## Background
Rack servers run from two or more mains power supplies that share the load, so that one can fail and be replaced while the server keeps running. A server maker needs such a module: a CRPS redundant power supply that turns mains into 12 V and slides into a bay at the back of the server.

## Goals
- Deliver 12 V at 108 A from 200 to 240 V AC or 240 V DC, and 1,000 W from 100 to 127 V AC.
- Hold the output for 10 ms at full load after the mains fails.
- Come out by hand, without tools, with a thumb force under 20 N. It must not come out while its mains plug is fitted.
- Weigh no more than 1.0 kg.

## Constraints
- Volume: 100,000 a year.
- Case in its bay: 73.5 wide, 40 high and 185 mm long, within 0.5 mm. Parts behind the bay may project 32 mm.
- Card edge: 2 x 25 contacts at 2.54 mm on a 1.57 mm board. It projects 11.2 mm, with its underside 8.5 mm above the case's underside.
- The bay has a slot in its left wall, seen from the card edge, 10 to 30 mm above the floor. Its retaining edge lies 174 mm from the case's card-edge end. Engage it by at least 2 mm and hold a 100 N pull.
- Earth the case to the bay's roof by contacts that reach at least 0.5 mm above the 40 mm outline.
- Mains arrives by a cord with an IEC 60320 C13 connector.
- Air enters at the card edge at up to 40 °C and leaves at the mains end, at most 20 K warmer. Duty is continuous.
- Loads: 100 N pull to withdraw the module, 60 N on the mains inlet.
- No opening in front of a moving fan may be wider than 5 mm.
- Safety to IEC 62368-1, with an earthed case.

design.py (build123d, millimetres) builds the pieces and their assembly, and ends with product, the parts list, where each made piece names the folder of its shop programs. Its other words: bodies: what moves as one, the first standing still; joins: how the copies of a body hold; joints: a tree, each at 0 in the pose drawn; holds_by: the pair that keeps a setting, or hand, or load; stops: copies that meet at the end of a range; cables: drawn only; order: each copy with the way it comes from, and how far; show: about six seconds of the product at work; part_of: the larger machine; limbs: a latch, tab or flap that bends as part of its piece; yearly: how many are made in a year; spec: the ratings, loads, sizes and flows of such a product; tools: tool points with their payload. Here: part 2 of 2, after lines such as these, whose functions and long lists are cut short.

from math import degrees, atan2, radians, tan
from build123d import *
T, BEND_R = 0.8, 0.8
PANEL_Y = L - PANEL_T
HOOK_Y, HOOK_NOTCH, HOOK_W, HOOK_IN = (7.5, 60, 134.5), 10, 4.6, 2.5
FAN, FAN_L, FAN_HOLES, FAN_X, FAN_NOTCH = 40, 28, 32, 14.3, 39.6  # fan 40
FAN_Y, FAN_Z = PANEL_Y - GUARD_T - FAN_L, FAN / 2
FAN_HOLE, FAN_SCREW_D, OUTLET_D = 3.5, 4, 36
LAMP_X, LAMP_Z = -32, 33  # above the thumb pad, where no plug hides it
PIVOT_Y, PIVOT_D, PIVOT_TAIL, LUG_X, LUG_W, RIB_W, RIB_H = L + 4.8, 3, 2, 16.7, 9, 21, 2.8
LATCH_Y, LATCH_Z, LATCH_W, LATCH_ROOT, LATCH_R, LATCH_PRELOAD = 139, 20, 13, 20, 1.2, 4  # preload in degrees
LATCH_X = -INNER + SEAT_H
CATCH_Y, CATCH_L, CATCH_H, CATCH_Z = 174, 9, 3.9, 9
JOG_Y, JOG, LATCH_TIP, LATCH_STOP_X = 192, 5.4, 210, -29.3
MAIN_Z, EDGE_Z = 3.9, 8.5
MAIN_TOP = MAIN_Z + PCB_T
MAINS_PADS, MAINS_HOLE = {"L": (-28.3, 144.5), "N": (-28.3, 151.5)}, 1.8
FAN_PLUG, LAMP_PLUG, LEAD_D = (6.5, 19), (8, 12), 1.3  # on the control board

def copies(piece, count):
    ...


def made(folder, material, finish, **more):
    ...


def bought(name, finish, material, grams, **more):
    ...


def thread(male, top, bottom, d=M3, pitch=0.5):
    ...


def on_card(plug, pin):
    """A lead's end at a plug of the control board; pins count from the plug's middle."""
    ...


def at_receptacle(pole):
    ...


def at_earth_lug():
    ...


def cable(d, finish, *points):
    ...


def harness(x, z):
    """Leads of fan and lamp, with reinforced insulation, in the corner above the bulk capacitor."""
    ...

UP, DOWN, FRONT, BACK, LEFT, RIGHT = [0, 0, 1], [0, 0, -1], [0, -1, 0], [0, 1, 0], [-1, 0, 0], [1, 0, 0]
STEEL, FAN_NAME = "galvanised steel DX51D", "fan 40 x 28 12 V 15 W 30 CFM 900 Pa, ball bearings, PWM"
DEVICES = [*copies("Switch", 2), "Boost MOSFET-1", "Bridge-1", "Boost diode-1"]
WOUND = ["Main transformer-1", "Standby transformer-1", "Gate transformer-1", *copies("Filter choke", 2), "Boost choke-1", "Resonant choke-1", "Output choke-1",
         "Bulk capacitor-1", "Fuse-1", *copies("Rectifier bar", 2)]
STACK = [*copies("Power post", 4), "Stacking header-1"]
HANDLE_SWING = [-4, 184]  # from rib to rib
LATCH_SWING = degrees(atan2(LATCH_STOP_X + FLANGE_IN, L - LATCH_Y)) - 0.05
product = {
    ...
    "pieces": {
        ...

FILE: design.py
        "Heat sink": made("heat_sink", "aluminium 6063-T6", "aluminium"),
        "Thermal pad": made("thermal_pad", "silicone", "grey rubber"),  # filled to conduct heat, on glass cloth
        "Fan frame": bought(FAN_NAME, "black plastic", "PBT-GF30 V0", 42),
        "Fan rotor": bought(FAN_NAME, "black plastic", "PBT-GF30 V0", 10),

        "Inlet": bought("IEC 60320 C14 inlet, snap-in, 250 V 15 A, tabs 4.8 x 0.8", "black plastic", "PA6-GF30 V0", 10),
        "Receptacle": bought("insulated flag receptacle 4.8 x 0.8, spring clip, crimped on 1.5 mm2", "white plastic", "PA6 V0", 0.8),
        "Lamp": bought("LED 3 mm, green and amber, two leads, 2 V 10 mA", "#35c759 plastic", "epoxy", 0.2),
        "Main transformer": bought("transformer PQ35/30, 16:1:1, 50 uH magnetising, 1300 W, reinforced insulation, core taped, 12 W loss", "#e3c229 plastic", "ferrite", 125),
        "Standby transformer": bought("flyback transformer PQ20/16, 12 V 32 W with 15 V bias winding, reinforced insulation", "#e3c229 plastic", "ferrite", 20),
        "Gate transformer": bought("gate drive transformer 1:1:1, 500 V", "black plastic", "ferrite", 4),
        "Filter choke": bought("common-mode choke 2 x 2 mH 15 A", "copper", "ferrite", 24),
        "Boost choke": bought("PFC choke 300 uH 15 A, powder ring 27 mm, taped", "copper", "ferrite", 70),
        "Resonant choke": bought("resonant inductor PQ20/16, 8 uH 9 A, 45 A peak", "#e3c229 plastic", "ferrite", 20),
        "Output choke": bought("output choke 60 nH 130 A, copper strap in a gapped ferrite core", "dark grey plastic", "ferrite", 7),
        "Bulk capacitor": bought("electrolytic capacitor 820 uF 420 V 105 C, 30 x 50, lying in a cradle, leads bent and cropped", "black plastic", "aluminium", 55),
        "Fuse": bought("fuse 5 x 20 ceramic, 20 A 420 V AC and DC, with leads and sleeve", "black plastic", "ceramic", 2),
        "Switch": bought("MOSFET 600 V 65 mOhm TO-247, 6 W", "black plastic", "epoxy", 6),
        "Boost MOSFET": bought("MOSFET 600 V 40 mOhm TO-247, 15 W at low line", "black plastic", "epoxy", 6),
        "Boost diode": bought("SiC diode 650 V 10 A TO-220 isolated, 5 W", "black plastic", "epoxy", 2),
        "Bridge": bought("bridge rectifier GBU 25 A 600 V, low forward drop, 17 W at low line", "black plastic", "epoxy", 4),
        "Stacking header": bought("pin header 2 x 8, pitch 2, stacking height 3", "tin", "PA6-GF30 V0", 0.6),  # tinned brass pins in a black body
        "Card header": bought("pin header 2 x 12, pitch 2, right angle", "black plastic", "PA6-GF30 V0", 1.2),
        "Standoff": bought("self-clinching standoff M3 x 3.9 for thin sheet", "zinc steel", "steel", 0.5, threads=thread(False, MAIN_Z, 0)),
        "Spacer": bought("spacer 3.2 x 5.5 x 3", "nickel", "brass", 0.4),
        "Toothed washer": bought("toothed lock washer DIN 6797 A3.2", "zinc steel", "steel", 0.06),
        "Wave washer": {"bought": "DIN137 M3"},
        "Board pad": {"bought": "FOOT 10x3"},
        "Earth lug": bought("ring terminal M3, 1.5 mm2", "tin", "copper", 0.5),
        "Earth screw": {"bought": "ISO7045 M3x5"},
        "Long screw": {"bought": "ISO7045 M3x10"},
        "Board screw": {"bought": "ISO7045 M3x5"},
        "Sink screw": bought("wafer head screw M3 x 6, head 6 x 1.3, cross recess, thread lock", "zinc steel", "steel", 0.5, threads=thread(True, 0, -6)),
        "Device screw": bought("wafer head screw M3 x 10, head 6 x 1.3, cross recess", "zinc steel", "steel", 0.7, threads=thread(True, 0, -10)),
        "Fan screw": bought("thread-forming screw for plastics 4 x 10, low head 7, cross recess", "zinc steel", "steel", 1.2, threads=thread(True, 0, -10, FAN_SCREW_D, -1.5)),
        "Case screw": bought("countersunk screw M3 x 4, small head 4.5, cross recess, thread lock", "zinc steel", "steel", 0.25, threads=thread(True, -0.75, -4)),
        "Latch rivet": bought("flat head rivet 3 x 3.5, semi-tubular", "zinc steel", "steel", 0.3, set=True),
        "Handle rivet": bought("shoulder rivet 3 x 1.8, semi-tubular tail 2", "stainless steel", "stainless steel 304", 0.3, set=True),
    },
    "bodies": {"case": [], "handle": ["Handle-1"], "rotor": ["Fan rotor-1"]},
    "joins": [
        *[[c, "Base-1", "press"] for c in copies("Standoff", 5)],  # clinched, their hexagon heads sunk flush in the floor
        *[[c, "Rear panel-1", "stake"] for c in copies("Handle rivet", 2)], *[[c, "Base liner-1", "glue"] for c in copies("Board pad", 2)],
        ["Cover-1", "Ground spring-1", "stake"], *[[c, "Latch-1", "stake"] for c in copies("Latch rivet", 2)],
        ["Thumb pad-1", "Latch-1", "overmould"], ["Inlet-1", "Rear panel-1", "snap"], ["Lamp-1", "Rear panel-1", "glue"],
        *[[c, "Inlet-1", "clamp"] for c in copies("Receptacle", 3)],
        ["Base liner-1", "Base-1", "glue"], *[[c, "Cover-1", "glue"] for c in ("Cover liner-1", "Label-1", "Seal-1")],
        *[[c, "Main board-1", "solder"] for c in (*WOUND, *DEVICES, *STACK, "Card header-1")],
        *[[c, "Main board-1", "glue"] for c in ("Main transformer-1", "Boost choke-1", *copies("Filter choke", 2), "Resonant choke-1", "Bulk capacitor-1", "Control board-1")],  # silicone, against knocks
        *[[c, "Edge board-1", "solder"] for c in STACK],
        ["Card header-1", "Control board-1", "solder"],
    ],
    "joints": [
        {"name": "handle", "type": "hinge", "on": "case", "moves": "handle", "at": [FAN_X, PIVOT_Y, FAN_Z], "axis": RIGHT, "range": HANDLE_SWING, "holds_by": "hand"},
        {"name": "fan", "type": "hinge", "on": "case", "moves": "rotor", "at": [FAN_X, PANEL_Y, FAN_Z], "axis": BACK},
    ],
    "limbs": [{"name": "latch", "of": "Latch-1", "box": [[-CATCH_H - 1, 0.5, -CATCH_Z - 1], [JOG + 2, LATCH_TIP - LATCH_Y + 1, CATCH_Z + 1]],
               "at": [LATCH_X + T / 2, LATCH_Y, LATCH_Z], "axis": DOWN, "range": [0, LATCH_SWING], "with": ["Thumb pad-1"]}],  # the leaf bends along its length
    "stops": [{"joint": "latch", "at": LATCH_SWING, "between": ["latch", "Rear panel-1"]}, {"joint": "latch", "at": 0, "between": ["latch", "Base-1"]},
              *[{"joint": "handle", "at": end, "between": ["Handle-1", "Rear panel-1"]} for end in HANDLE_SWING]],

    "cables": [  # the mains leads have slack, to reach the inlet outside the panel
        cable(2.6, "#6b3f1d plastic", at_receptacle("L"), ([-28, 159, 32.5], [0, -1, 1]), ([-19, 143.5, 27], [-1, -1, -1]), ([-27.5, 143.5, 22], [-1, 0, -1]),
              ([*MAINS_PADS["L"], 12], DOWN), ([*MAINS_PADS["L"], MAIN_TOP], DOWN)),
        cable(2.6, "#1f4fa0 plastic", at_receptacle("N"), ([-26.5, 161, 15.5], [-1, -1, 1]), ([-23, 157, 27.5], [1, -1, 1]), ([-22.5, 147, 27], [-1, -1, -1]),
              ([*MAINS_PADS["N"], 14], DOWN), ([*MAINS_PADS["N"], MAIN_TOP], DOWN)),
        cable(2.6, "#7fb82e plastic", at_receptacle("E"), ([-29.9, 164.5, 18.5], [0.1, 1, -1]), ([-28.7, 176.5, 11], DOWN), ([-27, 169.5, 3.5], [1, -1, 0]), at_earth_lug()),
        *[cable(LEAD_D, f"{colour} plastic", ([FAN_X - 17.5, FAN_Y, 34 + LEAD_D * i], FRONT), ([-15, 149 - LEAD_D * i, 35], LEFT), *harness(LEAD_D * i - 30.5, 35),
                ([LEAD_D * i - 20, 45, 31], FRONT), on_card(FAN_PLUG, -i)) for i, colour in zip((1.5, 0.5, -0.5, -1.5), ("black", "red", "yellow", "blue"))],
        *[cable(LEAD_D, f"{colour} plastic", ([LAMP_X + 2 * i, PANEL_Y - 5, LAMP_Z], FRONT), *harness(LAMP_X + LEAD_D * i, LAMP_Z),
                ([LEAD_D * i - 18, 43, 27], FRONT), on_card(LAMP_PLUG, -i)) for i, colour in ((0.5, "red"), (-0.5, "black"))],
    ],
    "order": [
        {"put": ["Base-1"]},
        {"put": copies("Standoff", 5), "from": DOWN, "travel": 10},
        {"put": ["Base liner-1"], "path": [[0, 0, 3.3], [0, -170, 0]]},
        {"put": copies("Board pad", 2), "from": UP, "travel": 45},
        {"group": "panel", "steps": [
            {"put": ["Rear panel-1"]},
            {"put": ["Fan guard-1"], "from": FRONT, "travel": 45},
            {"put": ["Fan frame-1", "Fan rotor-1"], "from": UP, "travel": 45},
            {"put": copies("Fan screw", 4), "from": BACK, "travel": 20},
            {"put": ["Handle-1"], "from": BACK, "travel": 15},
            {"put": ["Handle rivet-1"], "path": [[6, 0, 0], [0, 10, 0]]},
            {"put": ["Handle rivet-2"], "path": [[-6, 0, 0], [0, 10, 0]]},
            {"put": ["Lamp-1"], "from": FRONT, "travel": 10}]},
        {"put": ["@panel"], "from": BACK, "travel": 45},
        {"put": ["Case screw-5"], "from": RIGHT, "travel": 10},
        {"put": ["Case screw-6"], "from": LEFT, "travel": 10},
        {"put": ["Case screw-7"], "from": DOWN, "travel": 10},
        {"group": "latch", "steps": [{"put": ["Latch-1"]}, {"put": ["Thumb pad-1"], "from": BACK, "travel": 15}]},  # the pad is moulded on
        {"put": ["@latch"], "path": [[3.8, 0, 0], [0, 75, 0]]},
        {"put": copies("Latch rivet", 2), "from": LEFT, "travel": 10},
        {"group": "control card", "steps": [{"put": ["Control board-1"]}, {"put": ["Card header-1"], "from": RIGHT, "travel": 10}]},
        {"group": "boards", "steps": [
            {"put": ["Main board-1"]},
            {"put": ["Main transformer-1"], "from": UP, "travel": 40},
            {"put": ["Heat sink-1"], "from": UP, "travel": 40},
            {"put": copies("Sink screw", 2), "from": DOWN, "travel": 10},
            {"put": ["Thermal pad-1"], "from": UP, "travel": 40},
            {"put": DEVICES, "from": UP, "travel": 40},  # their holes in the board guide them; they are screwed tight before they are soldered
            {"put": copies("Wave washer", 5), "from": LEFT, "travel": 10},
            {"put": copies("Device screw", 5), "from": LEFT, "travel": 15},
            {"put": WOUND[1:], "from": UP, "travel": 40},
            {"put": ["@control card"], "from": UP, "travel": 40},
            {"put": [*STACK, *copies("Spacer", 2)], "from": UP, "travel": 40},
            {"put": ["Edge board-1"], "from": UP, "travel": 40}]},
        {"put": ["@boards"], "path": [[0, 0, 3], [0, -170, 0]]},
        {"put": ["Toothed washer-6"], "from": UP, "travel": 45},
        {"put": ["Earth lug-1"], "from": UP, "travel": 45},
        {"put": copies("Toothed washer", 5), "from": UP, "travel": 45},
        {"put": [*copies("Long screw", 2), *copies("Board screw", 2), "Earth screw-1"], "from": UP, "travel": 45},
        {"group": "inlet", "steps": [{"put": ["Inlet-1"]}, {"put": copies("Receptacle", 3), "from": FRONT, "travel": 10}]},  # its leads come out through the panel
        {"put": ["@inlet"], "from": BACK, "travel": 50},
        {"group": "lid", "steps": [
            {"put": ["Ground spring-1"]},  # on the anvil that flares the collars
            {"put": ["Cover-1"], "from": UP, "travel": 30},
            {"put": ["Cover liner-1"], "from": DOWN, "travel": 30}]},

        {"put": ["@lid"], "path": [[0, -HOOK_NOTCH / 2, 0], [0, 0, 40]]},
        {"put": ["Case screw-1", "Case screw-3"], "from": RIGHT, "travel": 10},
        {"put": ["Case screw-2", "Case screw-4"], "from": LEFT, "travel": 10},
        {"put": ["Case screw-8"], "from": UP, "travel": 10},
        {"put": ["Label-1", "Seal-1"], "from": UP, "travel": 10},
    ],
    "show": [
        {"light": True, "seconds": 0.5},
        {"move": {"fan": 1440}, "seconds": 2, "steady": True},
        {"light": False, "seconds": 0.3},
        {"move": {"handle": 90}, "seconds": 1},
        {"move": {"latch": LATCH_SWING}, "seconds": 0.8},
        {"move": {"latch": 0}, "seconds": 0.5},
        {"move": {"handle": 0}, "seconds": 0.9},
    ],
    "spec": {
        "size": [223.9, 76.4, 40.9], "grams": 890, "volts": 230, "watts": 1300,
        "mates": [["Base-1", "CRPS"], ["Inlet-1", "C14"], ["Rear panel-1", "fan 40 seat"]],
        "swap": {"pull": BACK, "grip": "Handle-1", "release": "latch", "tools": False},
        "air": {"in": FRONT, "watts": 110, "rise": 15},
        "loads": [{"on": "Handle-1", "newtons": 100, "way": BACK}, {"on": "Inlet-1", "newtons": 60, "way": BACK}],
        "amps": {c: 54 for c in copies("Power post", 4)},
        "live": {"Heat sink-1": 230},
    },
}
